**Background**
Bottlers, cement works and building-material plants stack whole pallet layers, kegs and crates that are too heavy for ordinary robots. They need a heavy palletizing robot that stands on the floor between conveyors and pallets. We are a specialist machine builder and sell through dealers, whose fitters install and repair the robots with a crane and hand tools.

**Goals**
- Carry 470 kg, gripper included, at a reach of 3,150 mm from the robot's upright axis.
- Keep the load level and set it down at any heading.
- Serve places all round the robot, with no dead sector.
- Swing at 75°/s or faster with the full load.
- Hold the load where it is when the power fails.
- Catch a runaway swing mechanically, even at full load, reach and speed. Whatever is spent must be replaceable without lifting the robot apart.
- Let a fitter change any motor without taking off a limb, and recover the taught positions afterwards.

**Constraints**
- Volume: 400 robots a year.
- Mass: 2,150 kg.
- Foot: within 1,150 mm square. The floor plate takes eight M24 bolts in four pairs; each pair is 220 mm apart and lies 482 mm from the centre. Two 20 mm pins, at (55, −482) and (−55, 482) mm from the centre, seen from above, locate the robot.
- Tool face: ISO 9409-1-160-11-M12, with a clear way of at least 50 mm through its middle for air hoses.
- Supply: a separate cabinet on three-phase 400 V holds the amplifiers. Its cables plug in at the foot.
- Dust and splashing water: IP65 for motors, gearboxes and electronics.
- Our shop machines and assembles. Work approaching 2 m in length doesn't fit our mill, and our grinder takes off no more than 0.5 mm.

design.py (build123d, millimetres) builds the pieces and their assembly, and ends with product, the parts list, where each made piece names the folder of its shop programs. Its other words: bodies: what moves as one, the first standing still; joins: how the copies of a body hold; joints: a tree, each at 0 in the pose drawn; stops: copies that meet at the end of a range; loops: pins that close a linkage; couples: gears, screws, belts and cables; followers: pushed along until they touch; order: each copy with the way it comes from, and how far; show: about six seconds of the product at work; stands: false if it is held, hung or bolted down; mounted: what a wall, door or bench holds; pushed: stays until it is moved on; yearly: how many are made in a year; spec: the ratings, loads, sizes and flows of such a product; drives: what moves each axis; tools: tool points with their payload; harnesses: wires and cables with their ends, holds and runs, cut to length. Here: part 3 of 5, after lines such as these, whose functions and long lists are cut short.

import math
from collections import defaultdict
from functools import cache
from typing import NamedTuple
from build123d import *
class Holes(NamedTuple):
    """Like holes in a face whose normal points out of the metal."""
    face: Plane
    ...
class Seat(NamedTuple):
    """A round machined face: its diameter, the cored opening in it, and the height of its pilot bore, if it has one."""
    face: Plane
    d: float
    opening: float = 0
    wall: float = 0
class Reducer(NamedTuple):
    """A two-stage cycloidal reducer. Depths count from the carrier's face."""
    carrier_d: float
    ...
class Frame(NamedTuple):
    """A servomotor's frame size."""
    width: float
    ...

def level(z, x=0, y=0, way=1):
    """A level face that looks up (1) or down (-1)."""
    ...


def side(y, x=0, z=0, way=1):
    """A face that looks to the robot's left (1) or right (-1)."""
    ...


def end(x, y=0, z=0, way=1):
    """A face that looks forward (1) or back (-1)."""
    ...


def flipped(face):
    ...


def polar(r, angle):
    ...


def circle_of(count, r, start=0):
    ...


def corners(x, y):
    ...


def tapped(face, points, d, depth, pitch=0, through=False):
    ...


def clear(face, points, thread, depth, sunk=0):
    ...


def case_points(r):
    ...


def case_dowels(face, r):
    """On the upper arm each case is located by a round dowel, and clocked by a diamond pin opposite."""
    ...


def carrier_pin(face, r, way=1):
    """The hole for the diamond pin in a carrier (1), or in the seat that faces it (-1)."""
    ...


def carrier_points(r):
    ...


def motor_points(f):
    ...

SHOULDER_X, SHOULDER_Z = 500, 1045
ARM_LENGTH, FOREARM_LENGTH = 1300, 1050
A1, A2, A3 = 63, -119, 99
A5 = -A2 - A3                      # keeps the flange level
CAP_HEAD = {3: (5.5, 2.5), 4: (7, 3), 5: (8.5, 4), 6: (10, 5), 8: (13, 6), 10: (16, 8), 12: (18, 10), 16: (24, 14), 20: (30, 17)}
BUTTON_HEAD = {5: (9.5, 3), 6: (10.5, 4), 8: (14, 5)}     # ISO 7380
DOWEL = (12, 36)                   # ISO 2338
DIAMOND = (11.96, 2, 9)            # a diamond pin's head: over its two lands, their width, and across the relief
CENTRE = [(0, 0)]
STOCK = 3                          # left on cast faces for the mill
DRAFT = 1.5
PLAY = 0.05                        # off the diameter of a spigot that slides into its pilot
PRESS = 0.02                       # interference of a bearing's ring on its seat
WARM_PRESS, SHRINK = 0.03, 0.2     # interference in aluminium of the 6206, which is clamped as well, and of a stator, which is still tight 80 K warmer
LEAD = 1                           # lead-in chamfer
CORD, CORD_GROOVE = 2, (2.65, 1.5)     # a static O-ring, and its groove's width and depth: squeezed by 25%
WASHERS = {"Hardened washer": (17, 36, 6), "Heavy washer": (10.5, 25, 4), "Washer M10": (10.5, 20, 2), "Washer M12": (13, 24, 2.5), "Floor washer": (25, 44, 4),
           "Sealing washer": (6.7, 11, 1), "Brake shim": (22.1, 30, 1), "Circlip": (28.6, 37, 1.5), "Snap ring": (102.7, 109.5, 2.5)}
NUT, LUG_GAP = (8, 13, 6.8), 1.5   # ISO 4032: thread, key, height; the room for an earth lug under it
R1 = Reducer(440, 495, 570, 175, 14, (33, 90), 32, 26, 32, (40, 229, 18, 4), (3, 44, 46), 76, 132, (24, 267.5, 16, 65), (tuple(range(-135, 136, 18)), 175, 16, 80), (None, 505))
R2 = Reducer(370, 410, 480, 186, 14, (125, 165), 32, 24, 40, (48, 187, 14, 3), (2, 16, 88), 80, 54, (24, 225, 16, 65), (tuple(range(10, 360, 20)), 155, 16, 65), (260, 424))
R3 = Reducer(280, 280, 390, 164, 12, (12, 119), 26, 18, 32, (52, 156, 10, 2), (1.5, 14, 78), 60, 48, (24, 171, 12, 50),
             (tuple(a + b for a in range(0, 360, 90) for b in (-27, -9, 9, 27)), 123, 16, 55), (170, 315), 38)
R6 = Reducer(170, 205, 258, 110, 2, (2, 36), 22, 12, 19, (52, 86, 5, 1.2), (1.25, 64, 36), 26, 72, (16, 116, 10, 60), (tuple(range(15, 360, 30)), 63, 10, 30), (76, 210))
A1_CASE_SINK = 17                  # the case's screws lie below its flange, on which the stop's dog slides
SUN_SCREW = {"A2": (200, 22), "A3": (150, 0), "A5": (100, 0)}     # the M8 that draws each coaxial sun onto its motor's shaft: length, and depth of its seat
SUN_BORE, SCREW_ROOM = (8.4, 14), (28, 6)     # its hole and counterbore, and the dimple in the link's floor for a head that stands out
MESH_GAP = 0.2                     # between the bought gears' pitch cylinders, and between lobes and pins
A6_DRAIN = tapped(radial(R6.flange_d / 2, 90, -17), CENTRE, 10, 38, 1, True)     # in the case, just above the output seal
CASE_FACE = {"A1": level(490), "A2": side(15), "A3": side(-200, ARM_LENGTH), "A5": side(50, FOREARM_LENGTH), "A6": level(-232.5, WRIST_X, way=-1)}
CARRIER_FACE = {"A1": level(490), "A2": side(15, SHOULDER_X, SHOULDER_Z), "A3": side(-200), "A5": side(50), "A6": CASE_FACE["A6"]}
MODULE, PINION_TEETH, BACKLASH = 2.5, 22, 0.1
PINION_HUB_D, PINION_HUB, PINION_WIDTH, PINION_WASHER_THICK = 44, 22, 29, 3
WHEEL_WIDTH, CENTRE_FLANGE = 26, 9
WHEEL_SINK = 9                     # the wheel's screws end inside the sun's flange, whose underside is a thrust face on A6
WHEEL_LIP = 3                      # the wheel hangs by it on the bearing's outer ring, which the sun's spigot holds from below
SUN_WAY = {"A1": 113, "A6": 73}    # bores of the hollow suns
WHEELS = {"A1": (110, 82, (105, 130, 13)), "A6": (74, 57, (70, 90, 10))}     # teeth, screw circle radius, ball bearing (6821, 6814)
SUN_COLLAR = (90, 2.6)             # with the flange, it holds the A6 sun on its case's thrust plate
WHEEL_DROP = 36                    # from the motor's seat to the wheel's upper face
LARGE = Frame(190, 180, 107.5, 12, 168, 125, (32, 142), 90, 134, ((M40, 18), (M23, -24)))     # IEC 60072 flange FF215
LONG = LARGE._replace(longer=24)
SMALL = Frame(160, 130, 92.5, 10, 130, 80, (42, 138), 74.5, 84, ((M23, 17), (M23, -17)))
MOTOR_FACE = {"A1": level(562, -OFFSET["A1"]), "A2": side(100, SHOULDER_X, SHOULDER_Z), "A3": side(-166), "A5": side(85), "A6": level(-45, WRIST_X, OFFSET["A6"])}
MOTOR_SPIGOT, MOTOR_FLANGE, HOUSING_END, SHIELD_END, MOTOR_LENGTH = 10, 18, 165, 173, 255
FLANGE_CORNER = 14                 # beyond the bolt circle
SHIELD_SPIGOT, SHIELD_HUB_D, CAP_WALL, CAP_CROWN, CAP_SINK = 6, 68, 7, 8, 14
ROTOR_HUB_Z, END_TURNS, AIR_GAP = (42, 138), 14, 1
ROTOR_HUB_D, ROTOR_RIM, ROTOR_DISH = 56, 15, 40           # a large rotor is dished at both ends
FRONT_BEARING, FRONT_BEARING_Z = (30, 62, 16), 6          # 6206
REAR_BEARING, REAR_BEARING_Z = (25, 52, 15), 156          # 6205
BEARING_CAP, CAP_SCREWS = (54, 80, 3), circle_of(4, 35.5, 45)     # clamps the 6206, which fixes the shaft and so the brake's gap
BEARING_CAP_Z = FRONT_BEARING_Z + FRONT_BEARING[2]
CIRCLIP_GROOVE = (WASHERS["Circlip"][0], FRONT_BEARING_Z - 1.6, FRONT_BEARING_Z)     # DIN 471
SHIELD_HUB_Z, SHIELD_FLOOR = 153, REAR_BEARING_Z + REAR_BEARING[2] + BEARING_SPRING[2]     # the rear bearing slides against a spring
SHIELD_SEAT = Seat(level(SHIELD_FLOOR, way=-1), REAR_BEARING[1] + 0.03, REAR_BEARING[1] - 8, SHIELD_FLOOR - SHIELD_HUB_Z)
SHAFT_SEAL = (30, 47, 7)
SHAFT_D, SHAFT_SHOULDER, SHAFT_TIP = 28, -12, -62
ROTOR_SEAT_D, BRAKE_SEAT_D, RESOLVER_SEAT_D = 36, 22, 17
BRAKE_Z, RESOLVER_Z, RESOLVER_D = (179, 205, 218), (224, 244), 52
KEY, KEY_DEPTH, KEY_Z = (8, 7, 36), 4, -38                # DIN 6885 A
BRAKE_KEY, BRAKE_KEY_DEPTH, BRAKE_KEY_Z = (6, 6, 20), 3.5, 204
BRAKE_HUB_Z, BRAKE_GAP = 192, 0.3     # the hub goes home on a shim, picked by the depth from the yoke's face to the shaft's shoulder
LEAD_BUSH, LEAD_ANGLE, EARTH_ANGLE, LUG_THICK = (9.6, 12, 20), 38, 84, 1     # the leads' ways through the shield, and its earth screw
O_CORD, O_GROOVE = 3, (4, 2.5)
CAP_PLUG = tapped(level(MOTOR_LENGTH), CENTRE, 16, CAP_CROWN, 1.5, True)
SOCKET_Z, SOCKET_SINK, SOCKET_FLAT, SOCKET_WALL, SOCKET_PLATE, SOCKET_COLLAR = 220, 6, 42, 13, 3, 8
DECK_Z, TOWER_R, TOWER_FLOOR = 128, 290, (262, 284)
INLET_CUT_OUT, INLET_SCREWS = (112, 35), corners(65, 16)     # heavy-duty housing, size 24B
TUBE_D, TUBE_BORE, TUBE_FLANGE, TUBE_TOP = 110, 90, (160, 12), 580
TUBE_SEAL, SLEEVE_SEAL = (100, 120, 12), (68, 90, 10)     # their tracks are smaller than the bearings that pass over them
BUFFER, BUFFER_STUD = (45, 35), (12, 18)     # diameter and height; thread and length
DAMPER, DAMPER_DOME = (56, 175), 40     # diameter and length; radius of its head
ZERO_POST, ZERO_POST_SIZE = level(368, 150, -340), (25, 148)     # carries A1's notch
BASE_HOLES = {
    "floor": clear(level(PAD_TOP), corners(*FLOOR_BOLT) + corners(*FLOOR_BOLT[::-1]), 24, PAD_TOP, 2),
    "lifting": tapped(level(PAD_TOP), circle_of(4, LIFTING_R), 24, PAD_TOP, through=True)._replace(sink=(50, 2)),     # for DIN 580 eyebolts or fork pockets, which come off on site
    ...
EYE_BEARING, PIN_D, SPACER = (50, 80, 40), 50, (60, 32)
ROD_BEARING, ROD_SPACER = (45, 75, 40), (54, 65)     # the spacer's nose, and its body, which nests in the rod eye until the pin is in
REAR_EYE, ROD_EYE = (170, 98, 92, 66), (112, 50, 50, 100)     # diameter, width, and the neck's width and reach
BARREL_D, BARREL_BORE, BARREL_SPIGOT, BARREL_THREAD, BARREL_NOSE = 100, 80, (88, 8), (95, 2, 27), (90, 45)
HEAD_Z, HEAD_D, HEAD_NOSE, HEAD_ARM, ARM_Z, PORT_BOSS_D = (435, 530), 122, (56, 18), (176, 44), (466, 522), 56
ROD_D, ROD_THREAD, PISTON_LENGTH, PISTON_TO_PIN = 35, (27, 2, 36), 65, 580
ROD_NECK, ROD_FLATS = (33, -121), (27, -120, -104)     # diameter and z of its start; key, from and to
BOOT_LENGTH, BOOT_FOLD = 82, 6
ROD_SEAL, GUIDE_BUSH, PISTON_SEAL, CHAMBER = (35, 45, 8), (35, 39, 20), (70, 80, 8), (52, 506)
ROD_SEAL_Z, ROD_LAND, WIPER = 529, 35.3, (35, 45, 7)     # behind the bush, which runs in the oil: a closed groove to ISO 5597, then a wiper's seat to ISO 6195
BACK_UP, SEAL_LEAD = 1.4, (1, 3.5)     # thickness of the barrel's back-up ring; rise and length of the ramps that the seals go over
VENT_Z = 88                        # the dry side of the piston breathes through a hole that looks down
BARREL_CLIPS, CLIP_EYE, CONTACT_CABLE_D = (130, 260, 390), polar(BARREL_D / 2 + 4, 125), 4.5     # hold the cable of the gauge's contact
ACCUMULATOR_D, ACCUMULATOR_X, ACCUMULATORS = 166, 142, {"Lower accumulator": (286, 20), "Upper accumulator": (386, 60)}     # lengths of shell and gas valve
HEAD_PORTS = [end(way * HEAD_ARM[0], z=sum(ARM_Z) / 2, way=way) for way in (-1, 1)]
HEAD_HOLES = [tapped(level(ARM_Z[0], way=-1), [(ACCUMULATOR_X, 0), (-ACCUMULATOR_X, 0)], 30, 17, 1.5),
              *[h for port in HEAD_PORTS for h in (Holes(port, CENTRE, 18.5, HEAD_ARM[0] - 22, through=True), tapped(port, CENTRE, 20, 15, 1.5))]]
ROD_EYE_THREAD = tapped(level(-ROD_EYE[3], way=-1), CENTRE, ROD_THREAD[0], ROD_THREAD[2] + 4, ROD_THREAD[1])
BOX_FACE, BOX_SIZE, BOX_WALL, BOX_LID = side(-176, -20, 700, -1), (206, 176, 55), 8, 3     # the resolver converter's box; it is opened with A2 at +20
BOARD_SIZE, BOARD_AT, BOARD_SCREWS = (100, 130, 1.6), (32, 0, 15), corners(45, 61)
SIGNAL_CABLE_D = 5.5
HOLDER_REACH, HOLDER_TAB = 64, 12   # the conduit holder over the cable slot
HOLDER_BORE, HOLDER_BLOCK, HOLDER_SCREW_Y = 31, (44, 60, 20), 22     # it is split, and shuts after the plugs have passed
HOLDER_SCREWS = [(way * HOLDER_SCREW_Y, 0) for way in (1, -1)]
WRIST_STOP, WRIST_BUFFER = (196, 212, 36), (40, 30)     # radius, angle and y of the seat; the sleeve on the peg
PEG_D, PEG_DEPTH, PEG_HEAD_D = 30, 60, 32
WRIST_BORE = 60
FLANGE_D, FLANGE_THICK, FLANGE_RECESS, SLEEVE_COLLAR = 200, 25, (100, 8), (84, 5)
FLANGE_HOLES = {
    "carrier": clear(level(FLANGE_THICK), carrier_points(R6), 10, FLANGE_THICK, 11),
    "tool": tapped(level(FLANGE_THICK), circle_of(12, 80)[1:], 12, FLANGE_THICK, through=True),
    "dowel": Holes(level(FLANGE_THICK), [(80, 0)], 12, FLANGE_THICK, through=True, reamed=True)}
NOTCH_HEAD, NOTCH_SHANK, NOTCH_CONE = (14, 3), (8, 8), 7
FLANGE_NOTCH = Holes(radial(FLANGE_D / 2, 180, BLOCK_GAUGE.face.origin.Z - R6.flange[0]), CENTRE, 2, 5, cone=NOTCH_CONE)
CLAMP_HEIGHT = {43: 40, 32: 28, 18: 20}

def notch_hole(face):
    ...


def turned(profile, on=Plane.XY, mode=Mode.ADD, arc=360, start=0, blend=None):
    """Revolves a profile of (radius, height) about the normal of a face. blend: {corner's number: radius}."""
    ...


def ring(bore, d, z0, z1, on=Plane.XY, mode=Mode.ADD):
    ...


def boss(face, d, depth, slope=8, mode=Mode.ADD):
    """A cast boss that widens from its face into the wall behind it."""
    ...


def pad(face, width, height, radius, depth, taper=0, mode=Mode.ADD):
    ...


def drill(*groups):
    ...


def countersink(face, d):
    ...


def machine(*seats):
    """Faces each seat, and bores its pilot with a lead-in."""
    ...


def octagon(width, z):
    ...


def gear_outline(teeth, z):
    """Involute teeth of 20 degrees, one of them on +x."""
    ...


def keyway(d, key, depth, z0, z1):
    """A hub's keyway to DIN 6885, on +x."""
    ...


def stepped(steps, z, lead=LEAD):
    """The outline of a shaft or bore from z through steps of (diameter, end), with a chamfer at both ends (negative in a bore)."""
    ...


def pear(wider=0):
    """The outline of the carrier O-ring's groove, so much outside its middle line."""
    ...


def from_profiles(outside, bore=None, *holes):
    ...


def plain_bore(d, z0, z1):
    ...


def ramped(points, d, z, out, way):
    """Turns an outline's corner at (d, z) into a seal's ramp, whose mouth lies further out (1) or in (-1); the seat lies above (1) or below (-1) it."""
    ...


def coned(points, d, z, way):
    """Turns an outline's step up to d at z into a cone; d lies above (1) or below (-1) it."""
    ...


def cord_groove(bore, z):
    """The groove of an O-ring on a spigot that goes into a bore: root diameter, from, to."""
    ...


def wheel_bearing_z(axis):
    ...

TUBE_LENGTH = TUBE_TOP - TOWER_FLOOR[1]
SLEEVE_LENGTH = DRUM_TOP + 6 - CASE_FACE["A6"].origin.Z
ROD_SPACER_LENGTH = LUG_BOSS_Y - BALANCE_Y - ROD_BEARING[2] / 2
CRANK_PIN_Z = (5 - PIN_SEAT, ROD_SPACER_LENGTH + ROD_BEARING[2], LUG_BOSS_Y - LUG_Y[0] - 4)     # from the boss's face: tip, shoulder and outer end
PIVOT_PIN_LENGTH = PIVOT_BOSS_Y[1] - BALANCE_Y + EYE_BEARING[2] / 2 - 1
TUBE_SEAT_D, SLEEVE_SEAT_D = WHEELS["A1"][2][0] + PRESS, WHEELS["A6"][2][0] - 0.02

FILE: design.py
TUBE_SHOULDER, SNAP_RING_Z = (z - TOWER_FLOOR[1] for z in wheel_bearing_z("A1"))
TUBE_TRACK, SLEEVE_TRACK = SNAP_RING_Z + 10, CASE_FACE["A6"].origin.Z - wheel_bearing_z("A6")[1] - 6     # where the seals' tracks begin
SNAP_GROOVE = (WASHERS["Snap ring"][0], SNAP_RING_Z, SNAP_RING_Z + 2.65)
CABLE_TUBE = (ramped(stepped([(TUBE_D - PLAY, 0), TUBE_FLANGE, (TUBE_D, TUBE_SHOULDER), (TUBE_SEAT_D, TUBE_TRACK), (TUBE_SEAL[0], TUBE_LENGTH)], -20), TUBE_SEAT_D, TUBE_TRACK, -1, -1),
              stepped([(TUBE_BORE, TUBE_LENGTH)], -20, -2),
              clear(level(TUBE_FLANGE[1]), BASE_HOLES["tube"].points, 6, TUBE_FLANGE[1]))
TUBE_GROOVE = cord_groove(TUBE_D, -10)
WRIST_SLEEVE = (coned(stepped([(SLEEVE_SEAL[0], SLEEVE_TRACK), (SLEEVE_SEAT_D, -R6.plate), (R6.bore - PLAY, 0), SLEEVE_COLLAR], -SLEEVE_LENGTH), SLEEVE_SEAT_D, SLEEVE_TRACK, 1),
                stepped([(WRIST_BORE, SLEEVE_COLLAR[1])], -SLEEVE_LENGTH, -LEAD))
TOOL_FLANGE = (stepped([(FLANGE_D, FLANGE_THICK)], 0), stepped([(SLEEVE_COLLAR[0] + PLAY, SLEEVE_COLLAR[1]), (WRIST_BORE, FLANGE_THICK - FLANGE_RECESS[1]), (FLANGE_RECESS[0], FLANGE_THICK)], 0, -LEAD / 2),
               *FLANGE_HOLES.values(), FLANGE_NOTCH)
BARREL_Z = (REAR_EYE[3] - BARREL_SPIGOT[1], HEAD_Z[0] + BARREL_NOSE[1] - 0.5)
BARREL = (stepped([(BARREL_SPIGOT[0] - 2 * PLAY, REAR_EYE[3]), (REAR_EYE[2], REAR_EYE[3] + 12), (BARREL_D, HEAD_Z[0]), (BARREL_THREAD[0], HEAD_Z[0] + BARREL_THREAD[2]),
                   (BARREL_NOSE[0] - PLAY, BARREL_Z[1])], BARREL_Z[0]),
          [*plain_bore(BARREL_BORE, *BARREL_Z)[:2], *ramped([(BARREL_BORE / 2, BARREL_Z[1])], BARREL_BORE, BARREL_Z[1], 1, -1)], Holes(end(BARREL_D / 2, z=VENT_Z), CENTRE, 4, 12, through=True))
BARREL_CORD = cord_groove(BARREL_NOSE[0], BARREL_Z[1] - 5.5)
BARREL_GROOVES = [(BARREL_THREAD[0] - 3, HEAD_Z[0], HEAD_Z[0] + 5), (BARREL_CORD[0], BARREL_CORD[1] - BACK_UP, BARREL_CORD[2])]     # thread relief; O-ring and back-up ring
PISTON_ROD = (coned(stepped([(ROD_THREAD[0], -PISTON_TO_PIN), (ROD_D, ROD_NECK[1]), (ROD_NECK[0], -ROD_EYE[3]), (ROD_THREAD[0], ROD_THREAD[2] - ROD_EYE[3])], -PISTON_TO_PIN - ROD_THREAD[2], 1.5),
                    ROD_D, ROD_NECK[1], -1),)
ROD_GROOVES = [(ROD_THREAD[0] - 3, -PISTON_TO_PIN - 5, -PISTON_TO_PIN), (ROD_THREAD[0] - 3, -ROD_EYE[3], 5 - ROD_EYE[3])]
PISTON = (stepped([(BARREL_BORE - 2 * PLAY, 0)], -PISTON_LENGTH), None, tapped(Plane.XY, CENTRE, ROD_THREAD[0], ROD_THREAD[2] + 4, ROD_THREAD[1]),     # blind, so that no oil passes
          Holes(level(-PISTON_LENGTH, way=-1), circle_of(2, 28), 10, 12))     # for a pin spanner
PISTON_GROOVES = [(PISTON_SEAL[0], -12 - PISTON_SEAL[2], -12)]
PIVOT_PIN = (stepped([(PIN_D - PLAY, 150), (PIN_D - 5 * PLAY, PIVOT_PIN_LENGTH)], 0), None,     # thinner toward the second bore, which is made from the other side
             tapped(level(0, way=-1), CENTRE, 16, 34), tapped(level(PIVOT_PIN_LENGTH), CENTRE, 16, 34))

CRANK_PIN_SHAPE = (stepped([(ROD_BEARING[0] - 0.01, CRANK_PIN_Z[1]), (PIN_D - 0.01, CRANK_PIN_Z[2])], CRANK_PIN_Z[0], 2 * LEAD), None,
                   clear(level(CRANK_PIN_Z[2]), CENTRE, 16, CRANK_PIN_Z[2] - CRANK_PIN_Z[0], 26), tapped(level(CRANK_PIN_Z[2]), CENTRE, 30, 9, 1.5))     # the thread takes a puller
CRANK_SPACER = (stepped([(ROD_SPACER[1], ROD_SPACER_LENGTH - 2), (ROD_SPACER[0], ROD_SPACER_LENGTH)], 0, LEAD / 2), plain_bore(ROD_BEARING[0] + 0.2, 0, ROD_SPACER_LENGTH))
PIVOT_SPACER = (stepped([SPACER], 0, LEAD / 2), plain_bore(PIN_D + 0.2, 0, SPACER[1]))
PIVOT_CAP = (stepped([(72, 10)], 0), None, clear(level(10), CENTRE, 16, 10))
EYE_CAP = (stepped([(SPACER[0], 31), (150, 41)], 0), None, clear(level(41), CENTRE, 16, 41))
PINION_WASHER = ([(19, 0), *stepped([(38, PINION_WASHER_THICK)], 0, LEAD / 2)[2:]], None, clear(level(PINION_WASHER_THICK), CENTRE, 8, PINION_WASHER_THICK))
STOP_PEG = (stepped([(PEG_D + 2 * PRESS, 0), (PEG_HEAD_D, WRIST_BUFFER[1])], -PEG_DEPTH), None, tapped(level(WRIST_BUFFER[1]), CENTRE, 10, 15))     # the thread takes a puller
ZEROING_POST = (stepped([(BASE_HOLES["post"].d + 2 * PRESS, 0), ZERO_POST_SIZE], 2 - BASE_HOLES["post"].depth), None, notch_hole(level(ZERO_POST_SIZE[1])))
ZEROING_NOTCH = (stepped([(NOTCH_SHANK[0] + 0.03, 0), NOTCH_HEAD], -NOTCH_SHANK[1], LEAD / 2), None)


def shaft_shape(f):
    rear = [(ROTOR_SEAT_D + 0.04, ROTOR_HUB_Z[1] + 2), (31, REAR_BEARING_Z), (REAR_BEARING[0] + 0.01, BRAKE_HUB_Z - WASHERS["Brake shim"][2]), (BRAKE_SEAT_D + 0.04, RESOLVER_Z[0]), (RESOLVER_SEAT_D + 0.03, RESOLVER_Z[1])]
    return (stepped([(SHAFT_D, SHAFT_SHOULDER), (FRONT_BEARING[0] + 0.01, BEARING_CAP_Z), (39, ROTOR_HUB_Z[0]), *[(d, z + f.longer) for d, z in rear]], SHAFT_TIP, LEAD / 2), None,
            tapped(level(SHAFT_TIP, way=-1), CENTRE, 8, 19))


def shaft_keys(f):
    return [(SHAFT_D, KEY, KEY_DEPTH, KEY_Z), (BRAKE_SEAT_D, BRAKE_KEY, BRAKE_KEY_DEPTH, BRAKE_KEY_Z + f.longer)]


def grooved(shape, grooves):
    with BuildPart() as piece:
        add(from_profiles(*shape))
        for root, z0, z1 in grooves:
            ring(root, root + 40, z0, z1, mode=Mode.SUBTRACT)
    return piece.part


def make_cable_tube():
    return grooved(CABLE_TUBE, [TUBE_GROOVE, SNAP_GROOVE])


def make_wrist_sleeve():
    return from_profiles(*WRIST_SLEEVE)


def make_tool_flange():
    return from_profiles(*TOOL_FLANGE)


def make_barrel():
    return grooved(BARREL, BARREL_GROOVES)


def make_piston_rod():
    key, z0, z1 = ROD_FLATS
    with BuildPart() as rod:
        add(grooved(PISTON_ROD, ROD_GROOVES))
        for way in (1, -1):
            with BuildSketch(end(way * key / 2, z=(z0 + z1) / 2, way=way)):
                Rectangle(ROD_D, z1 - z0)
            extrude(amount=ROD_D - key, mode=Mode.SUBTRACT)
    return rod.part


def make_piston():
    return grooved(PISTON, PISTON_GROOVES)


def make_pivot_pin():
    return from_profiles(*PIVOT_PIN)


def make_crank_pin():
    return from_profiles(*CRANK_PIN_SHAPE)


def make_pivot_spacer():
    return from_profiles(*PIVOT_SPACER)


def make_pivot_cap():
    return from_profiles(*PIVOT_CAP)


def make_eye_cap():
    return from_profiles(*EYE_CAP)


def make_pinion_washer():
    return from_profiles(*PINION_WASHER)


def make_stop_peg():
    return from_profiles(*STOP_PEG)


def make_crank_spacer():
    return from_profiles(*CRANK_SPACER)


def make_zeroing_post():
    return from_profiles(*ZEROING_POST)


def make_zeroing_notch():
    with BuildPart() as notch:
        add(from_profiles(*ZEROING_NOTCH))
        countersink(level(NOTCH_HEAD[1]), NOTCH_CONE)
    return notch.part


def key_face(d, depth, z):
    return Plane((d / 2 - depth, 0, z), x_dir=(0, 0, 1), z_dir=(1, 0, 0))


def motor_shaft(f):
    with BuildPart() as shaft:
        add(grooved(shaft_shape(f), [CIRCLIP_GROOVE]))
        for d, key, depth, z in shaft_keys(f):
            with BuildSketch(key_face(d, depth, z)):
                SlotOverall(key[2], key[0])
            extrude(amount=key[1], mode=Mode.SUBTRACT)
    return shaft.part


def make_motor_shaft():
    return motor_shaft(LARGE)


def make_shoulder_motor_shaft():
    return motor_shaft(LONG)


# ---- Gears

PINION_Z = (SHAFT_SHOULDER - PINION_HUB - PINION_WIDTH, SHAFT_SHOULDER - PINION_HUB, SHAFT_SHOULDER)


def make_pinion():
    with BuildPart() as pinion:
        extrude(gear_outline(PINION_TEETH, PINION_Z[0]), PINION_WIDTH, dir=(0, 0, 1))
        ring(0, PINION_HUB_D, *PINION_Z[1:])
        turned([(0, PINION_Z[0]), *plain_bore(SHAFT_D + 0.02, PINION_Z[0], PINION_Z[2]), (0, PINION_Z[2])], mode=Mode.SUBTRACT)
        keyway(SHAFT_D, KEY, KEY_DEPTH, PINION_Z[0], PINION_Z[2])
    return pinion.part


def wheel_holes(axis):
    return clear(level(WHEEL_WIDTH), circle_of(6, WHEELS[axis][1]), 8, WHEEL_WIDTH, WHEEL_SINK)


def puller_holes(axis):
    return tapped(level(WHEEL_WIDTH), circle_of(3, WHEELS[axis][1], 30), 8, WHEEL_WIDTH, through=True)


def wheel_bore(axis, under):
    d = WHEELS[axis][2][1]
    return stepped([(d - under, WHEEL_WIDTH - WHEEL_LIP), (d - 2 * WHEEL_LIP, WHEEL_WIDTH)], 0, -LEAD / 2)


def wheel(axis):
    teeth = WHEELS[axis][0]
    with BuildPart() as gear:
        extrude(gear_outline(teeth, 0), WHEEL_WIDTH, dir=(0, 0, 1))
        turned([(0, 0), *wheel_bore(axis, PRESS), (0, WHEEL_WIDTH)], mode=Mode.SUBTRACT)
        drill(wheel_holes(axis), puller_holes(axis))
    return gear.part


def make_a1_wheel():
    return wheel("A1")


def make_a6_wheel():
    return wheel("A6")


# ---- Counterbalance

def rod_eye_outline():
    d, width, neck, reach = ROD_EYE
    with BuildSketch(side(width / 2, way=-1)) as outline:
        Circle(d / 2)
        with Locations((0, -reach / 2)):
            Rectangle(neck, reach)
        fillet([v for v in outline.vertices() if abs(abs(v.X) - neck / 2) < 0.1 and abs(v.Y) < reach - 1], 16)
    return outline.sketch


def eye_seat(size):
    _, d, width = ROD_BEARING if size is ROD_EYE else EYE_BEARING
    return Seat(side(width / 2, way=-1), d - 3 * PRESS, d - 8, (size[1] + width) / 2)


def bore_eye(size, to):
    ring(0, eye_seat(size).opening, -size[1], to, side(0), Mode.SUBTRACT)
    machine(eye_seat(size))


REAR_EYE_OUTSIDE = stepped([(REAR_EYE[0], REAR_EYE[1] / 2)], -REAR_EYE[1] / 2)
SPACER_NEST = (SPACER[0] + 2, EYE_BEARING[2] / 2 + 2, REAR_EYE[1] / 2)     # keeps the spacer in line until the pin is in
BARREL_SOCKET = Holes(level(REAR_EYE[3]), CENTRE, BARREL_SPIGOT[0], BARREL_SPIGOT[1] + 1)


def make_rear_eye():
    with BuildPart() as eye:
        turned([(0, -REAR_EYE[1] / 2), *REAR_EYE_OUTSIDE, (0, REAR_EYE[1] / 2)], side(0))
        split(bisect_by=flipped(BARREL_SOCKET.face))
        bore_eye(REAR_EYE, SPACER_NEST[1])
        ring(0, *SPACER_NEST, side(0), Mode.SUBTRACT)
        drill(BARREL_SOCKET)
    return eye.part


def make_rod_eye():
    with BuildPart() as eye:
        extrude(rod_eye_outline(), ROD_EYE[1])
        bore_eye(ROD_EYE, ROD_EYE[1])
        drill(ROD_EYE_THREAD)
    return eye.part


HEAD_END = HEAD_Z[1] + HEAD_NOSE[1]
HEAD_RELIEF = (BARREL_THREAD[0] + 1, HEAD_Z[0] + BARREL_THREAD[2] - 3, HEAD_Z[0] + BARREL_THREAD[2] + 2)
ROD_SEAL_GROOVE = (ROD_SEAL[1], ROD_SEAL_Z, ROD_SEAL_Z + ROD_SEAL[2])


def head_bore(thread_d):
    steps = [(thread_d, HEAD_RELIEF[2]), (BARREL_NOSE[0], HEAD_Z[0] + BARREL_NOSE[1]), CHAMBER, (GUIDE_BUSH[1], CHAMBER[1] + GUIDE_BUSH[2]), (ROD_LAND, HEAD_END - WIPER[2]), (WIPER[1], HEAD_END)]
    return ramped(stepped(steps, HEAD_Z[0], -LEAD / 2), BARREL_NOSE[0], HEAD_RELIEF[2], 1, 1)


@cache
def head_skin():
    """A round body with an arm and a boss for each accumulator; the faces to be machined are coned for draft."""
    r, nose, tube, port, reach = HEAD_D / 2, HEAD_NOSE[0] / 2 + 2, HEAD_ARM[1] / 2, PORT_BOSS_D / 2, HEAD_ARM[0] + 2
    with BuildPart() as skin:
        turned([(0, HEAD_Z[0] - 2 * STOCK), (r, HEAD_Z[0] - 1.5), (r, HEAD_Z[1] + 1.5), (nose, HEAD_Z[1] + 4), (nose, HEAD_END + 1.5), (0, HEAD_END + 5)], blend={2: 8})
        turned([(0, -reach - STOCK), (tube, -reach), (tube, reach), (0, reach + STOCK)], end(0, z=sum(ARM_Z) / 2))
        for x in (ACCUMULATOR_X, -ACCUMULATOR_X):
            turned([(0, ARM_Z[0] - 5), (port, ARM_Z[0] - 1.5), (port, ARM_Z[1] + 2), (0, ARM_Z[1] + 5)], level(0, x), blend={2: 6})
    return skin.part


def make_cylinder_head():
    with BuildPart() as head:
        add(head_skin())
        machine(Seat(level(HEAD_Z[0], way=-1), HEAD_D + 4), Seat(level(HEAD_END), HEAD_D), *[Seat(port, HEAD_D) for port in HEAD_PORTS],
                *[Seat(level(ARM_Z[0], x, way=-1), PORT_BOSS_D + 4) for x in (ACCUMULATOR_X, -ACCUMULATOR_X)])
        ring(HEAD_NOSE[0], HEAD_D + 4, HEAD_Z[1], HEAD_END + 1, mode=Mode.SUBTRACT)
        turned([(0, HEAD_Z[0]), *head_bore(BARREL_THREAD[0]), (0, HEAD_END)], mode=Mode.SUBTRACT)
        for groove in (HEAD_RELIEF, ROD_SEAL_GROOVE):
            ring(0, *groove, mode=Mode.SUBTRACT)
        drill(*HEAD_HOLES)
    return head.part


# ---- Servomotors

def tie_points(f):
    return [polar(f.tie_r, a) for a in (67.5, 157.5, 202.5, 292.5)]


def brake_points(f):
    return circle_of(3, f.brake_d / 2 - 7, 60)


def beside_brake(f, angle):
    return polar((f.brake_d + f.stator_d) / 4 - 1, angle)


def housing_holes(f):
    return [clear(level(MOTOR_FLANGE), motor_points(f), f.bolt, MOTOR_FLANGE), tapped(level(HOUSING_END + f.longer), tie_points(f), 6, 15), tapped(level(BEARING_CAP_Z), CAP_SCREWS, 4, 10)]


def housing_bore(f):
    return [(SHAFT_SEAL[1], SHAFT_SEAL[2] - MOTOR_SPIGOT), (43, FRONT_BEARING_Z - 2), (54, FRONT_BEARING_Z), (FRONT_BEARING[1] - WARM_PRESS, BEARING_CAP_Z), (94, f.stack[0])]


def o_groove(f):
    return f.spigot_d - 2 * O_GROOVE[1], -3 - O_GROOVE[0], -3


@cache
def motor_housing_skin(f):
    with BuildPart() as skin:
        with BuildSketch(level(-2)):
            Rectangle(f.width + 2, f.width + 2)
            Circle(f.bolt_r + FLANGE_CORNER, mode=Mode.INTERSECT)
        extrude(amount=MOTOR_FLANGE + 2, taper=DRAFT)
        loft([octagon(f.width, MOTOR_FLANGE), octagon(f.width - 6, HOUSING_END + f.longer + 2)], ruled=True)
        boss(level(-MOTOR_SPIGOT - 2, way=-1), f.spigot_d + 4, MOTOR_SPIGOT, 3)
    return skin.part


@cache
def motor_housing_room(f):
    hub, mouth = BEARING_CAP_Z + 2, HOUSING_END + f.longer + 2
    with BuildPart() as room:
        turned([(0, 8), (22, 8), (27, hub), (44, hub), (50, hub - 10), (f.stator_d / 2 - 5, hub - 10), (f.stator_d / 2 - 1.5, mouth), (0, mouth)], blend={4: 4, 5: 5})
    return room.part


def motor_housing(f):
    with BuildPart() as housing:
        add(motor_housing_skin(f))
        add(motor_housing_room(f), mode=Mode.SUBTRACT)
        spigot, rear, seat = f.spigot_d / 2 - PLAY, HOUSING_END + f.longer, housing_bore(f)[3][0]
        turned([(0, -MOTOR_SPIGOT), (spigot - LEAD, -MOTOR_SPIGOT), (spigot, LEAD - MOTOR_SPIGOT), (spigot, 0), (f.width, 0), (f.width, rear), (0, rear)], mode=Mode.INTERSECT)
        turned([(0, -MOTOR_SPIGOT), *stepped([*housing_bore(f), (f.stator_d, rear)], -MOTOR_SPIGOT, -LEAD / 2), (0, rear)], mode=Mode.SUBTRACT)
        turned([(0, -LEAD), ((seat - LEAD) / 2, -LEAD), ((seat + LEAD) / 2, 0), (0, 0)], level(BEARING_CAP_Z), Mode.SUBTRACT)
        ring(o_groove(f)[0], f.width, *o_groove(f)[1:], mode=Mode.SUBTRACT)
        drill(*housing_holes(f))
    return housing.part


def shield_holes(f):
    top = level(SHIELD_END + SHIELD_SPIGOT)
    return [clear(level(SHIELD_END), tie_points(f), 6, SHIELD_END - HOUSING_END), tapped(top, brake_points(f), 5, 11),
            Holes(top, [beside_brake(f, way * LEAD_ANGLE) for way in (1, -1)], *LEAD_BUSH[1:], through=True), tapped(top, [beside_brake(f, EARTH_ANGLE)], 4, 10)]


def shield_grooves(f):
    return [cord_groove(f.stator_d, z) for z in (HOUSING_END - SHIELD_SPIGOT / 2, SHIELD_END + SHIELD_SPIGOT / 2)]


def motor_shield(f):
    with BuildPart() as shield:
        extrude(octagon(f.width - 4, HOUSING_END), SHIELD_END - HOUSING_END)
        ring(0, f.stator_d - 2 * PLAY, HOUSING_END - SHIELD_SPIGOT, SHIELD_END + SHIELD_SPIGOT)
        ring(0, SHIELD_HUB_D, SHIELD_HUB_Z, HOUSING_END)
        ring(0, REAR_BEARING[1] - 8, SHIELD_HUB_Z, MOTOR_LENGTH, mode=Mode.SUBTRACT)
        for root, z0, z1 in shield_grooves(f):
            ring(root, f.stator_d, z0, z1, mode=Mode.SUBTRACT)
        machine(SHIELD_SEAT)
        drill(*shield_holes(f))
    return shield.part


def socket_face(f):
    return end(f.width / 2 - SOCKET_SINK, z=SOCKET_Z)


def socket_screws(s):
    return corners(s.spacing / 2, s.spacing / 2)


def cap_holes(f):
    """For the tie screws, the large cap's plug, and each socket's leads and screws."""
    seats = [(s, Plane(socket_face(f) * Pos(y, 0))) for s, y in f.sockets]
    return [clear(level(MOTOR_LENGTH - CAP_CROWN), tie_points(f), 6, MOTOR_LENGTH - CAP_CROWN - SHIELD_END, CAP_SINK), *[CAP_PLUG] * (f is not SMALL),
            *[h for s, seat in seats for h in (Holes(seat, CENTRE, s.way, 21, through=True), tapped(seat, socket_screws(s), s.screw, 8))]]


@cache
def motor_cap_skin(f):
    shoulder = MOTOR_LENGTH - CAP_CROWN
    with BuildPart() as skin:
        loft([octagon(f.width - 5, SHIELD_END - 2), octagon(f.width - 8, shoulder)], ruled=True)
        chamfer(skin.edges().group_by(Axis.Z)[-1], 2)
        loft([octagon(f.width * 0.72, shoulder), octagon(f.width * 0.72 - 4, MOTOR_LENGTH)], ruled=True)
    return skin.part


@cache
def motor_cap_room(f):
    mouth, roof = SHIELD_END - 2, MOTOR_LENGTH - CAP_CROWN - CAP_WALL
    with BuildPart() as room:
        turned([(0, mouth), (f.stator_d / 2 - 2, mouth), (f.stator_d / 2 - 4, roof), (35, roof), (34, RESOLVER_Z[0]), (RESOLVER_D / 2 - 2, RESOLVER_Z[0]), (RESOLVER_D / 2 - 3, RESOLVER_Z[1] + 3), (0, RESOLVER_Z[1] + 3)],
               blend={2: 3, 3: 3})
        if f is LARGE:     # a thicker wall, so that the sockets' threads are blind
            pad(socket_face(f), f.width, SOCKET_FLAT + 6, 1, -SOCKET_WALL, mode=Mode.SUBTRACT)
    return room.part


def cap_seats(f):
    return [Seat(level(SHIELD_END, way=-1), f.width + 20, f.stator_d - 4), Seat(level(SHIELD_END + SHIELD_SPIGOT + 1, way=-1), f.stator_d, f.stator_d - 5, SHIELD_SPIGOT + 1),
            Seat(level(RESOLVER_Z[1], way=-1), RESOLVER_D, RESOLVER_D - 6, RESOLVER_Z[1] - RESOLVER_Z[0])]


def motor_cap(f):
    with BuildPart() as cap:
        add(motor_cap_skin(f))
        add(motor_cap_room(f), mode=Mode.SUBTRACT)
        machine(*cap_seats(f))
        with BuildSketch(socket_face(f)):
            Rectangle(f.width, SOCKET_FLAT)
        extrude(amount=SOCKET_SINK, mode=Mode.SUBTRACT)
        drill(*cap_holes(f))
    return cap.part


def make_main_motor_housing():
    return motor_housing(LARGE)


def make_shoulder_motor_housing():
    return motor_housing(LONG)


def make_main_motor_shield():
    return motor_shield(LARGE)


def make_main_motor_cap():
    return motor_cap(LARGE)


def make_wrist_motor_housing():
    return motor_housing(SMALL)


def make_wrist_motor_shield():
    return motor_shield(SMALL)


def make_wrist_motor_cap():
    return motor_cap(SMALL)


# ---- Bought parts

def sleeve(bore, d, length):
    with BuildPart() as part:
        ring(bore, d, 0, length)
    return part.part


def slit_ring(bore, d, length, gap):
    with BuildPart() as part:
        turned([(bore / 2, 0), (d / 2, 0), (d / 2, length), (bore / 2, length)], arc=360 - gap)
    return part.part


def bearing_ring(size, outer):
    """The balls or rollers are drawn as part of the outer ring, and run in the inner ring's raceway."""
    bore, d, width = size
    track = bore + (d - bore) * (0.32 if d < 70 else 0.5)
    with BuildPart() as race:
        if outer:
            ring(track, d, 0, width)
            ring(track - 0.8, d, 0.4 * width + 0.02, 0.6 * width - 0.02)
        else:
            ring(bore, track - 0.04, 0, width)
            ring(track - 0.84, d, 0.4 * width, 0.6 * width, mode=Mode.SUBTRACT)
    return race.part


def lip_seal(size):
    """Its lip is drawn as moulded, inside the shaft's diameter."""
    bore, d, width = size
    lip = bore / 2 - 0.06 * (d - bore)
    with BuildPart() as seal:
        turned([(d / 2, 0), (d / 2, width), (bore / 2 + 1, width), (lip, 2), (lip, 1), (bore / 2 + 2, 1), (bore / 2 + 2.5, width - 2), (d / 2 - 2, width - 2), (d / 2 - 2, 0)])
    return seal.part


def output_seal(r):
    return lip_seal((r.carrier_d - PLAY, r.carrier_d + 14, 9))


def o_ring(bore, cord):
    with BuildPart() as seal:
        Torus((bore + cord) / 2, cord / 2)
    return seal.part


def wave_spring(bore, d, fitted):
    """Three waves of 0.5 strip, drawn 0.3 higher than they sit."""
    swing = (fitted + 0.3 - 0.5) / 2
    edges = [Edge.make_spline([Vector(*polar(across / 2, a), swing * (1 - math.cos(math.radians(3 * a)))) for a in range(0, 360, 10)], periodic=True) for across in (bore, d)]
    with BuildPart() as spring:
        add(Solid.extrude(Face.make_surface_from_curves(*edges), (0, 0, 0.5)))
    return spring.part


def stator(f):
    with BuildPart() as part:
        ring(f.rotor_d + 2 * AIR_GAP, f.stator_d + SHRINK, f.stack[0], f.stack[1] + f.longer)
        ring(f.rotor_d + 8, f.stator_d - 14, f.stack[0] - END_TURNS, f.stack[1] + f.longer + END_TURNS)
    return part.part


def magnet_rotor(f):
    front, rear = f.stack[0], f.stack[1] + f.longer
    with BuildPart() as part:
        ring(ROTOR_SEAT_D, ROTOR_HUB_D, ROTOR_HUB_Z[0], ROTOR_HUB_Z[1] + f.longer)
        ring(ROTOR_HUB_D, f.rotor_d, front, rear)
        if f is not SMALL:
            for z in (front, rear - ROTOR_DISH):
                ring(ROTOR_HUB_D, f.rotor_d - 2 * ROTOR_RIM, z, z + ROTOR_DISH, mode=Mode.SUBTRACT)
    return part.part


def stack(f):
    return f.stack[1] - f.stack[0] + f.longer


def brake_yoke(f):
    with BuildPart() as yoke:
        ring(40, f.brake_d, *BRAKE_Z[:2])
        ring(f.brake_d - 3, f.brake_d, *BRAKE_Z[1:])
        drill(clear(level(BRAKE_Z[1]), brake_points(f), 5, BRAKE_Z[1] - BRAKE_Z[0], 10))
    return yoke.part


def brake_armature(f):
    with BuildPart() as hub:
        ring(BRAKE_SEAT_D, 36, BRAKE_HUB_Z, BRAKE_Z[2])
        ring(30, f.brake_d - 6, BRAKE_Z[1] + BRAKE_GAP, BRAKE_Z[2] - 5)
        keyway(BRAKE_SEAT_D, BRAKE_KEY, BRAKE_KEY_DEPTH, BRAKE_Z[0], BRAKE_Z[2])
    return hub.part


def parallel_key(size):
    with BuildPart() as key:
        with BuildSketch():
            SlotOverall(size[2], size[0])
        extrude(amount=size[1])
    return key.part


def make_diamond_pin():
    """Its round shank is pressed in like a dowel. Its head bears on two lands along y, and is relieved along x."""
    (d, length), (head, land, across) = DOWEL, DIAMOND
    reach = math.sqrt(head ** 2 - land ** 2) / 2
    with BuildPart() as pin:
        turned([(0, 0), *stepped([(d, length / 2), (head, length)], 0), (0, length)])
        with BuildSketch(level(length / 2)):
            Polygon((land / 2, d), (land / 2, reach), (across / 2, 0), (land / 2, -reach), (land / 2, -d), (d, -d), (d, d), align=None)
            mirror(about=Plane.YZ)
        extrude(amount=length / 2, mode=Mode.SUBTRACT)
    return pin.part


def socket_flange(s):
    with BuildPart() as flange:
        pad(Plane.XY, s.flange, s.flange, 3, SOCKET_PLATE)
        ring(0, s.collar, 0, SOCKET_COLLAR)
        drill(Holes(level(SOCKET_COLLAR), CENTRE, s.way, SOCKET_COLLAR), clear(level(SOCKET_PLATE), socket_screws(s), s.screw, SOCKET_PLATE))
    return flange.part


def angled_socket(s):
    """With its insert, whose crimped contacts lie each in a chamber of its own; the mouth looks along -y."""
    with BuildPart() as socket:
        turned([(0, 0), (s.way / 2 - 0.2, 0), (s.way / 2 - 0.2, SOCKET_COLLAR), (s.collar / 2, SOCKET_COLLAR), (s.collar / 2, SOCKET_PLATE + 0.5), (s.head_d / 2, SOCKET_PLATE + 0.5),
                (s.head_d / 2, s.rise + s.d / 2 + 0.5), (0, s.rise + s.d / 2 + 0.5)], blend={6: 5})
        ring(0, s.d, 0, s.reach, side(0, z=s.rise, way=-1))
    return socket.part


def depths(r):
    """Where a reducer's front bearing, discs, rear bearing and planets begin."""
    discs = r.plate + r.race
    rear = discs + 2 * r.disc + 3
    return r.plate, discs, rear, rear + r.race + 5


def disc_track(r, k):
    """The upper face and the width of the first (0) or second (1) disc."""
    _, discs, rear, _ = depths(r)
    width = (rear - discs - 1) / 2 - MESH_GAP
    return -discs - MESH_GAP - k * (width + 1), width


def crank_radius(r):
    return r.gears[0] * (r.gears[1] + r.gears[2]) / 2


def main_bearing(r):
    return r.body_d - 24 - 2 * r.race, r.body_d - 24, r.race


def reducer_case(r):
    front, discs, rear, planets = depths(r)
    seat, body, seal = main_bearing(r)[1] / 2, (r.body_d - PLAY) / 2, r.carrier_d / 2 + 7
    with BuildPart() as case:
        turned([(0, -r.nose), (body, -r.nose), (body, LEAD - r.length), (body - LEAD, -r.length), (0, -r.length)])
        ring(0, r.flange_d, -r.flange[1], -r.flange[0])
        turned([(0, 0), (seal, 0), (seal, -front - 1), (seat, -front - 1), (seat, -discs), (r.pins[1], -discs), (r.pins[1], -rear), (seat, -rear), (seat, 5 - planets), (seat + 4, 5 - planets),
                (seat + 4, -r.length), (0, -r.length)], mode=Mode.SUBTRACT)
        with BuildSketch(level(-rear)):
            with PolarLocations(r.pins[1], r.pins[0]):
                Circle(r.pins[2] / 2)
        extrude(amount=rear - discs)
        if r is R6:
            turned([(SUN_COLLAR[0] / 2 - 3, -r.length - 6), (body - LEAD, -r.length - 6), (body - LEAD, -r.length), (seat + 4, -r.length), (seat + 4, -r.length - 3), (SUN_COLLAR[0] / 2 - 3, -r.length - 3)])
        ring(r.rings[1], r.rings[1] + 2 * CORD_GROOVE[0], -r.flange[1], CORD_GROOVE[1] - r.flange[1], mode=Mode.SUBTRACT)
        drill(case_holes(r))
        if r is R6:
            drill(A6_DRAIN)
        if r in (R2, R3):
            drill(case_dowels(level(-r.flange[1], way=-1), r))
    return case.part


def case_holes(r):
    if r is R3:
        return Holes(level(-r.flange[1], way=-1), case_points(r), r.case_bolts[2], 28)
    return clear(level(-r.flange[0]), case_points(r), r.case_bolts[2], r.flange[1] - r.flange[0], A1_CASE_SINK * (r is R1))


def reducer_carrier(r):
    front, discs, rear, planets = depths(r)
    seat, face = main_bearing(r)[0] / 2, (r.carrier_d - PLAY) / 2
    with BuildPart() as carrier:
        turned([(r.bore / 2, 0), (face - LEAD, 0), (face, -LEAD), (face, -front), (seat, -front), (seat, -discs), (r.bore / 2, -discs)])
        turned([(r.bore / 2, -rear), (seat, -rear), (seat, 5 - planets), (seat + 4, 5 - planets), (seat + 4, 1 - planets), (r.bore / 2, 1 - planets)])
        with BuildSketch(level(-rear)):
            with PolarLocations(crank_radius(r), 3, 60):
                Circle(r.cam_d / 2 - r.pins[3] - 1)
        extrude(amount=rear - discs)
        if r.rings[0]:
            ring(r.rings[0], r.rings[0] + 2 * CORD_GROOVE[0], -CORD_GROOVE[1], 0, mode=Mode.SUBTRACT)
        drill(Holes(level(1 - planets, way=-1), circle_of(3, crank_radius(r)), round(0.6 * r.cam_d), planets - front - 3), carrier_holes(r))
        if r.clocked:
            drill(carrier_pin(Plane.XY, r))
    return carrier.part


def carrier_holes(r):
    return Holes(Plane.XY, carrier_points(r), r.carrier_bolts[2], r.plate - 2)


def reducer_crank(r):
    """A crankshaft with two opposed cams and its planet, which is drawn to its pitch circle."""
    front, discs, rear, planets = depths(r)
    with BuildPart() as crank:
        ring(0, round(0.6 * r.cam_d) - 2 * PLAY, -planets, -front - 3)
        ring(0, round(0.6 * r.cam_d) + 4, MESH_GAP - rear, -discs - MESH_GAP)      # thrust collars
        ring(0, r.gears[0] * r.gears[2] - MESH_GAP, 1 - r.length, -planets)
        for k, way in enumerate((1, -1)):
            top, width = disc_track(r, k)
            ring(0, r.cam_d - MESH_GAP, 1 - width, -1, level(top, way * r.pins[3]))
    return crank.part


def reducer_disc(r):
    count, radius, pin, throw = r.pins
    lobes, width, outline = count - 1, disc_track(r, 0)[1], []
    for k in range(12 * lobes):
        t = 2 * math.pi * (k - 0.9 * math.sin(math.pi * k / 6)) / (12 * lobes)
        centre = Vector(radius * math.cos(t) - throw * math.cos(count * t), radius * math.sin(t) - throw * math.sin(count * t))
        out = Vector(radius * math.cos(t) - throw * count * math.cos(count * t), radius * math.sin(t) - throw * count * math.sin(count * t)).normalized()
        outline.append(centre - out * (pin / 2 + MESH_GAP))
    with BuildPart() as disc:
        extrude(Face(Wire([Edge.make_spline((outline + outline[:1])[12 * k:12 * k + 13]) for k in range(lobes)])), width, dir=(0, 0, -1))
        drill(Holes(Plane.XY, circle_of(6, crank_radius(r)), r.cam_d, width), Holes(Plane.XY, CENTRE, r.bore + 2 * throw + 4, width))
    return disc.part


def reducer_bearing(r, outer):
    """One ring of an angular-contact main bearing."""
    bore, d, width = main_bearing(r)
    track = (bore + d) / 4
    with BuildPart() as race:
        turned([(d / 2, 0), (d / 2, width - 1), (track + 2, width - 1), (track - 2, 0)] if outer else [(bore / 2, 0), (bore / 2, width), (track + 1.95, width), (track + 1.95, width - 1), (track - 2.05, 0)])
    return race.part


def input_gear(axis, r):
    """The sun of a coaxial drive: it comes loose with its reducer, is shrunk onto the motor's keyed shaft, and a screw holds it on the shoulder."""
    motor = (MOTOR_FACE[axis].origin - CARRIER_FACE[axis].origin).length
    with BuildPart() as gear:
        ring(0, r.gears[0] * r.gears[1] - 2 * PLAY, 1 - r.length, motor + SHAFT_TIP)
        ring(0, PINION_HUB_D, motor + SHAFT_TIP - 10, motor + SHAFT_SHOULDER)
        ring(0, SHAFT_D - PRESS, motor + SHAFT_TIP - 2, motor, mode=Mode.SUBTRACT)
        ring(0, SUN_BORE[0], -r.length, motor, mode=Mode.SUBTRACT)
        ring(0, SUN_BORE[1], -r.length, 1 - r.length + SUN_SCREW[axis][1], mode=Mode.SUBTRACT)
        keyway(SHAFT_D, KEY, KEY_DEPTH, motor + SHAFT_TIP - 2, motor)
    return gear.part


def wheel_face(axis):
    return level(MOTOR_FACE[axis].origin.Z - WHEEL_DROP - WHEEL_WIDTH, CARRIER_FACE[axis].origin.X)

def centre_shaft(axis, r):
    """The hollow sun of an offset drive, with the flange for its wheel on z = 0."""
    _, screws, bearing = WHEELS[axis]
    rise = wheel_face(axis).origin.Z - CARRIER_FACE[axis].origin.Z
    with BuildPart() as shaft:
        ring(0, r.gears[0] * r.gears[1] - 2 * PLAY, (1 - r.length if axis == "A1" else depths(r)[3]) - rise, 0)
        ring(0, 2 * screws + 18, -CENTRE_FLANGE, 0)
        if r is R6:
            ring(0, SUN_COLLAR[0], r.length - rise, r.length - rise + SUN_COLLAR[1])
        ring(0, bearing[1] - PLAY, 0, WHEEL_WIDTH - WHEEL_LIP - bearing[2])
        ring(0, SUN_WAY[axis], -300, 300, mode=Mode.SUBTRACT)
        ring(0, bearing[1] - 8, 2, 300, mode=Mode.SUBTRACT)
        drill(Holes(Plane.XY, wheel_holes(axis).points, 8, CENTRE_FLANGE))
    return shaft.part


def accumulator(length, valve):
    r = ACCUMULATOR_D / 2
    with BuildPart() as shell:
        turned([(0, -14), (15, -14), (15, 0), (24, 0), (24, 22), (r, 22), (r, length), (17, length), (17, length + valve), (0, length + valve)], blend={5: 58, 6: 62, 8: 4})
        turned([(0, -14), (8, -14), (8, 30), (r - 7, 30), (r - 7, length - 8), (0, length - 8)], mode=Mode.SUBTRACT, blend={3: 52, 4: 56})
    return shell.part


def make_rod_boot():     # its lip lies on the rod, ahead of the head's wiper
    folds = [(31 if k % 2 else 24, HEAD_NOSE[1] + BOOT_FOLD * (k + 1)) for k in range(10)]
    with BuildPart() as boot:
        turned([(HEAD_NOSE[0] / 2 - 0.8, 0), (31, 0), (31, HEAD_NOSE[1] + 2), *folds, (ROD_D / 2 + 4, BOOT_LENGTH), (ROD_D / 2 - 0.2, BOOT_LENGTH), *[(r - 3, z) for r, z in folds[::-1]], (HEAD_NOSE[0] / 2 - 0.8, HEAD_NOSE[1] + 1)])
    return boot.part


def fitting(thread, length, key, height, *more):
    """A threaded fitting: its stem below z = 0, a hexagon, and round steps of (diameter, top) above."""
    with BuildPart() as part:
        ring(0, thread, -length, 0)
        with BuildSketch():
            RegularPolygon(key / 2, 6, major_radius=False)
        extrude(amount=height)
        for d, top in more:
            ring(0, d, height, top)
            height = top
    return part.part


def make_nut():
    with BuildPart() as nut:
        with BuildSketch():
            RegularPolygon(NUT[1] / 2, 6, major_radius=False)
            Circle(NUT[0] / 2, mode=Mode.SUBTRACT)
        extrude(amount=NUT[2])
    return nut.part


def make_gland():
    with BuildPart() as gland:
        add(fitting(12, 6, 15, 5, (14, 20)))
        ring(0, SIGNAL_CABLE_D, -6, 20, mode=Mode.SUBTRACT)
    return gland.part


def make_breather():     # its baffle and membrane are left out
    with BuildPart() as breather:
        add(fitting(16, 10, 22, 8, (12, 20), (20, 30)))
        drill(Holes(level(-10, way=-1), CENTRE, 6, 29), Holes(side(6, z=16), CENTRE, 3, 13))
    return breather.part


def make_standoff():
    with BuildPart() as standoff:
        add(fitting(3, 4, 5.5, BOARD_AT[2] - BOX_WALL))
        ring(0, 3, 1, BOARD_AT[2], mode=Mode.SUBTRACT)
    return standoff.part


def buffer(size, stud):
    with BuildPart() as part:
        turned([(0, -stud[1]), (stud[0] / 2, -stud[1]), (stud[0] / 2, 0), (size[0] / 2, 0), (size[0] / 2, size[1]), (0, size[1])], blend={4: 4})
    return part.part


def make_crash_damper():     # a steel tube that folds, between a studded foot and a domed head
    (d, length), (stud, deep) = DAMPER, BUFFER_STUD
    rim = length - DAMPER_DOME + math.sqrt(DAMPER_DOME ** 2 - (d / 2) ** 2)
    with BuildPart() as damper:
        with BuildSketch(Plane.XZ):
            with BuildLine():
                Polyline((0, length), (0, -deep), (stud / 2, -deep), (stud / 2, 0), (d / 2, 0), (d / 2, rim))
                RadiusArc((d / 2, rim), (0, length), -DAMPER_DOME)
            make_face()
        revolve()
        ring(0, d - 6, 5, rim, mode=Mode.SUBTRACT)
        drill(Holes(side(d / 2, z=12), CENTRE, 4, 4))      # lets the air out
    return damper.part


def make_pear_ring():
    path = pear()
    with BuildPart() as seal:
        with BuildSketch(Plane(path @ 0, z_dir=path % 0)):
            Circle(O_CORD / 2)
        sweep(path=path)
    return seal.part


def cartridge(pin):     # its sprung pin is drawn at rest, in one with the body
    with BuildPart() as part:
        add(fitting(8, 8, 17, 8, (16, 20), (20, 32)))
        turned([(0, -pin), (2, 3 - pin), (2, 0), (0, 0)])
    return part.part


def taper_plug(thread, length, key):
    with BuildPart() as plug:
        ring(0, thread, -length, 0)
        with BuildSketch():
            RegularPolygon(key / 2, 6, major_radius=False)
        extrude(amount=-length / 2, mode=Mode.SUBTRACT)
    return plug.part


GAUGE_SOCKET = end(32, z=19)       # of the pressure gauge's contact


def make_pressure_gauge():
    with BuildPart() as gauge:
        add(fitting(20, 12, 27, 8, (40, 30)))
        ring(0, 12, -20, 0, GAUGE_SOCKET)
    return gauge.part


def clamp(bore):     # its ring opens on a hinge and is screwed shut; drawn as one piece
    with BuildPart() as part:
        turned([(0, -12), (4, -12), (4, 0), (12, 0), (12, CLAMP_HEIGHT[bore]), (0, CLAMP_HEIGHT[bore])])
        ring(0, bore + 12, -13, 13, end(0, z=CLAMP_HEIGHT[bore]))
        ring(0, bore, -13, 13, end(0, z=CLAMP_HEIGHT[bore]), Mode.SUBTRACT)
    return part.part


def make_barrel_clip():
    with BuildPart() as clip:
        ring(BARREL_D, BARREL_D + 2, -6, 6)
        ring(CONTACT_CABLE_D, CONTACT_CABLE_D + 3, -6, 6, level(0, *CLIP_EYE))
    return clip.part


HOLDER_SPLIT = end(HOLDER_REACH, z=HOLDER_BLOCK[2] / 2)
HOLDER_THREADS, STRAP_SCREWS = Holes(HOLDER_SPLIT, HOLDER_SCREWS, 5, 14), clear(HOLDER_SPLIT.offset(HOLDER_BLOCK[0] / 2), HOLDER_SCREWS, 5, HOLDER_BLOCK[0] / 2, 8)


def holder_half(keep):
    with BuildPart() as holder:
        pad(level(0, HOLDER_REACH / 2), HOLDER_REACH + 26, 26, 12, HOLDER_TAB)
        pad(level(0, HOLDER_REACH), *HOLDER_BLOCK[:2], 4, HOLDER_BLOCK[2])
        drill(clear(level(HOLDER_TAB), CENTRE, 8, HOLDER_TAB), Holes(level(HOLDER_BLOCK[2], HOLDER_REACH), CENTRE, HOLDER_BORE, HOLDER_BLOCK[2]), HOLDER_THREADS, STRAP_SCREWS)
        split(bisect_by=HOLDER_SPLIT, keep=keep)
    return holder.part


def make_motor_inlet():
    with BuildPart() as inlet:
        pad(Plane.XY, 140, 43, 4, 4)
        pad(Plane.XY, 118, 43, 5, 28)
        pad(Plane.XY, INLET_CUT_OUT[0] - 2, INLET_CUT_OUT[1] - 1, 3, -16)
        pad(level(28), 110, 35, 3, -12, mode=Mode.SUBTRACT)
        drill(clear(level(4), INLET_SCREWS, 4, 4))
    return inlet.part


def socket_head(thread, length, head, height, key, blend=0.5):
    with BuildPart() as screw:
        turned([(0, -length), (thread / 2, -length), (thread / 2, 0), (head / 2, 0), (head / 2, height - blend), (head / 2 - blend, height), (0, height)])
        with BuildSketch(level(height)):
            RegularPolygon(key / 2, 6, major_radius=False)
        extrude(amount=-0.55 * height, mode=Mode.SUBTRACT)
    return screw.part


def cap_screw(thread, length):
    return socket_head(thread, length, CAP_HEAD[thread][0], thread, CAP_HEAD[thread][1], thread / 10)


def button_screw(thread, length):
    return socket_head(thread, length, BUTTON_HEAD[thread][0], 0.55 * thread, BUTTON_HEAD[thread][1], 0.35 * thread)


# ---- Where everything goes
# The reducers' screws are class 12.9 and the others 8.8, all tightened by torque; on aluminium, joint and motor screws stand on washers.
# Screws, fittings and both threads of the piston rod are set in threadlocker; earth studs and earth screws go in dry, on bare metal.
# Keys, dowels and the cases of seals are pressed by their tolerance classes, and are drawn size on size

COLUMN = Rot(0, 0, 180)
BASE = COLUMN * Rot(0, 0, A1)
ARM = COLUMN * Pos(SHOULDER_X, 0, SHOULDER_Z) * Rot(0, A2, 0)
FOREARM = ARM * Pos(ARM_LENGTH, 0, 0) * Rot(0, A3, 0)
WRIST = FOREARM * Pos(FOREARM_LENGTH, 0, 0) * Rot(0, A5, 0)
LINK = {"base": BASE, "column": COLUMN, "upper arm": ARM, "forearm": FOREARM, "wrist": WRIST, "flange": WRIST}
BODY_OF = {"Base": "base", "Gear housing": "column", "Column": "column", "Upper arm": "upper arm", "Forearm": "forearm", "Wrist housing": "wrist"}


class Drive(NamedTuple):
    reducer: Reducer
    frame: Frame
    size: str                 # names shield, brake and cap
    length: str               # names housing, stator and rotor
    case: str                 # the bodies that carry the reducer's case, its carrier and the motor
    carrier: str
    motor: str
    sense: int                # how the case turns against the carrier when the joint's value rises
    angle: float
    speed: float
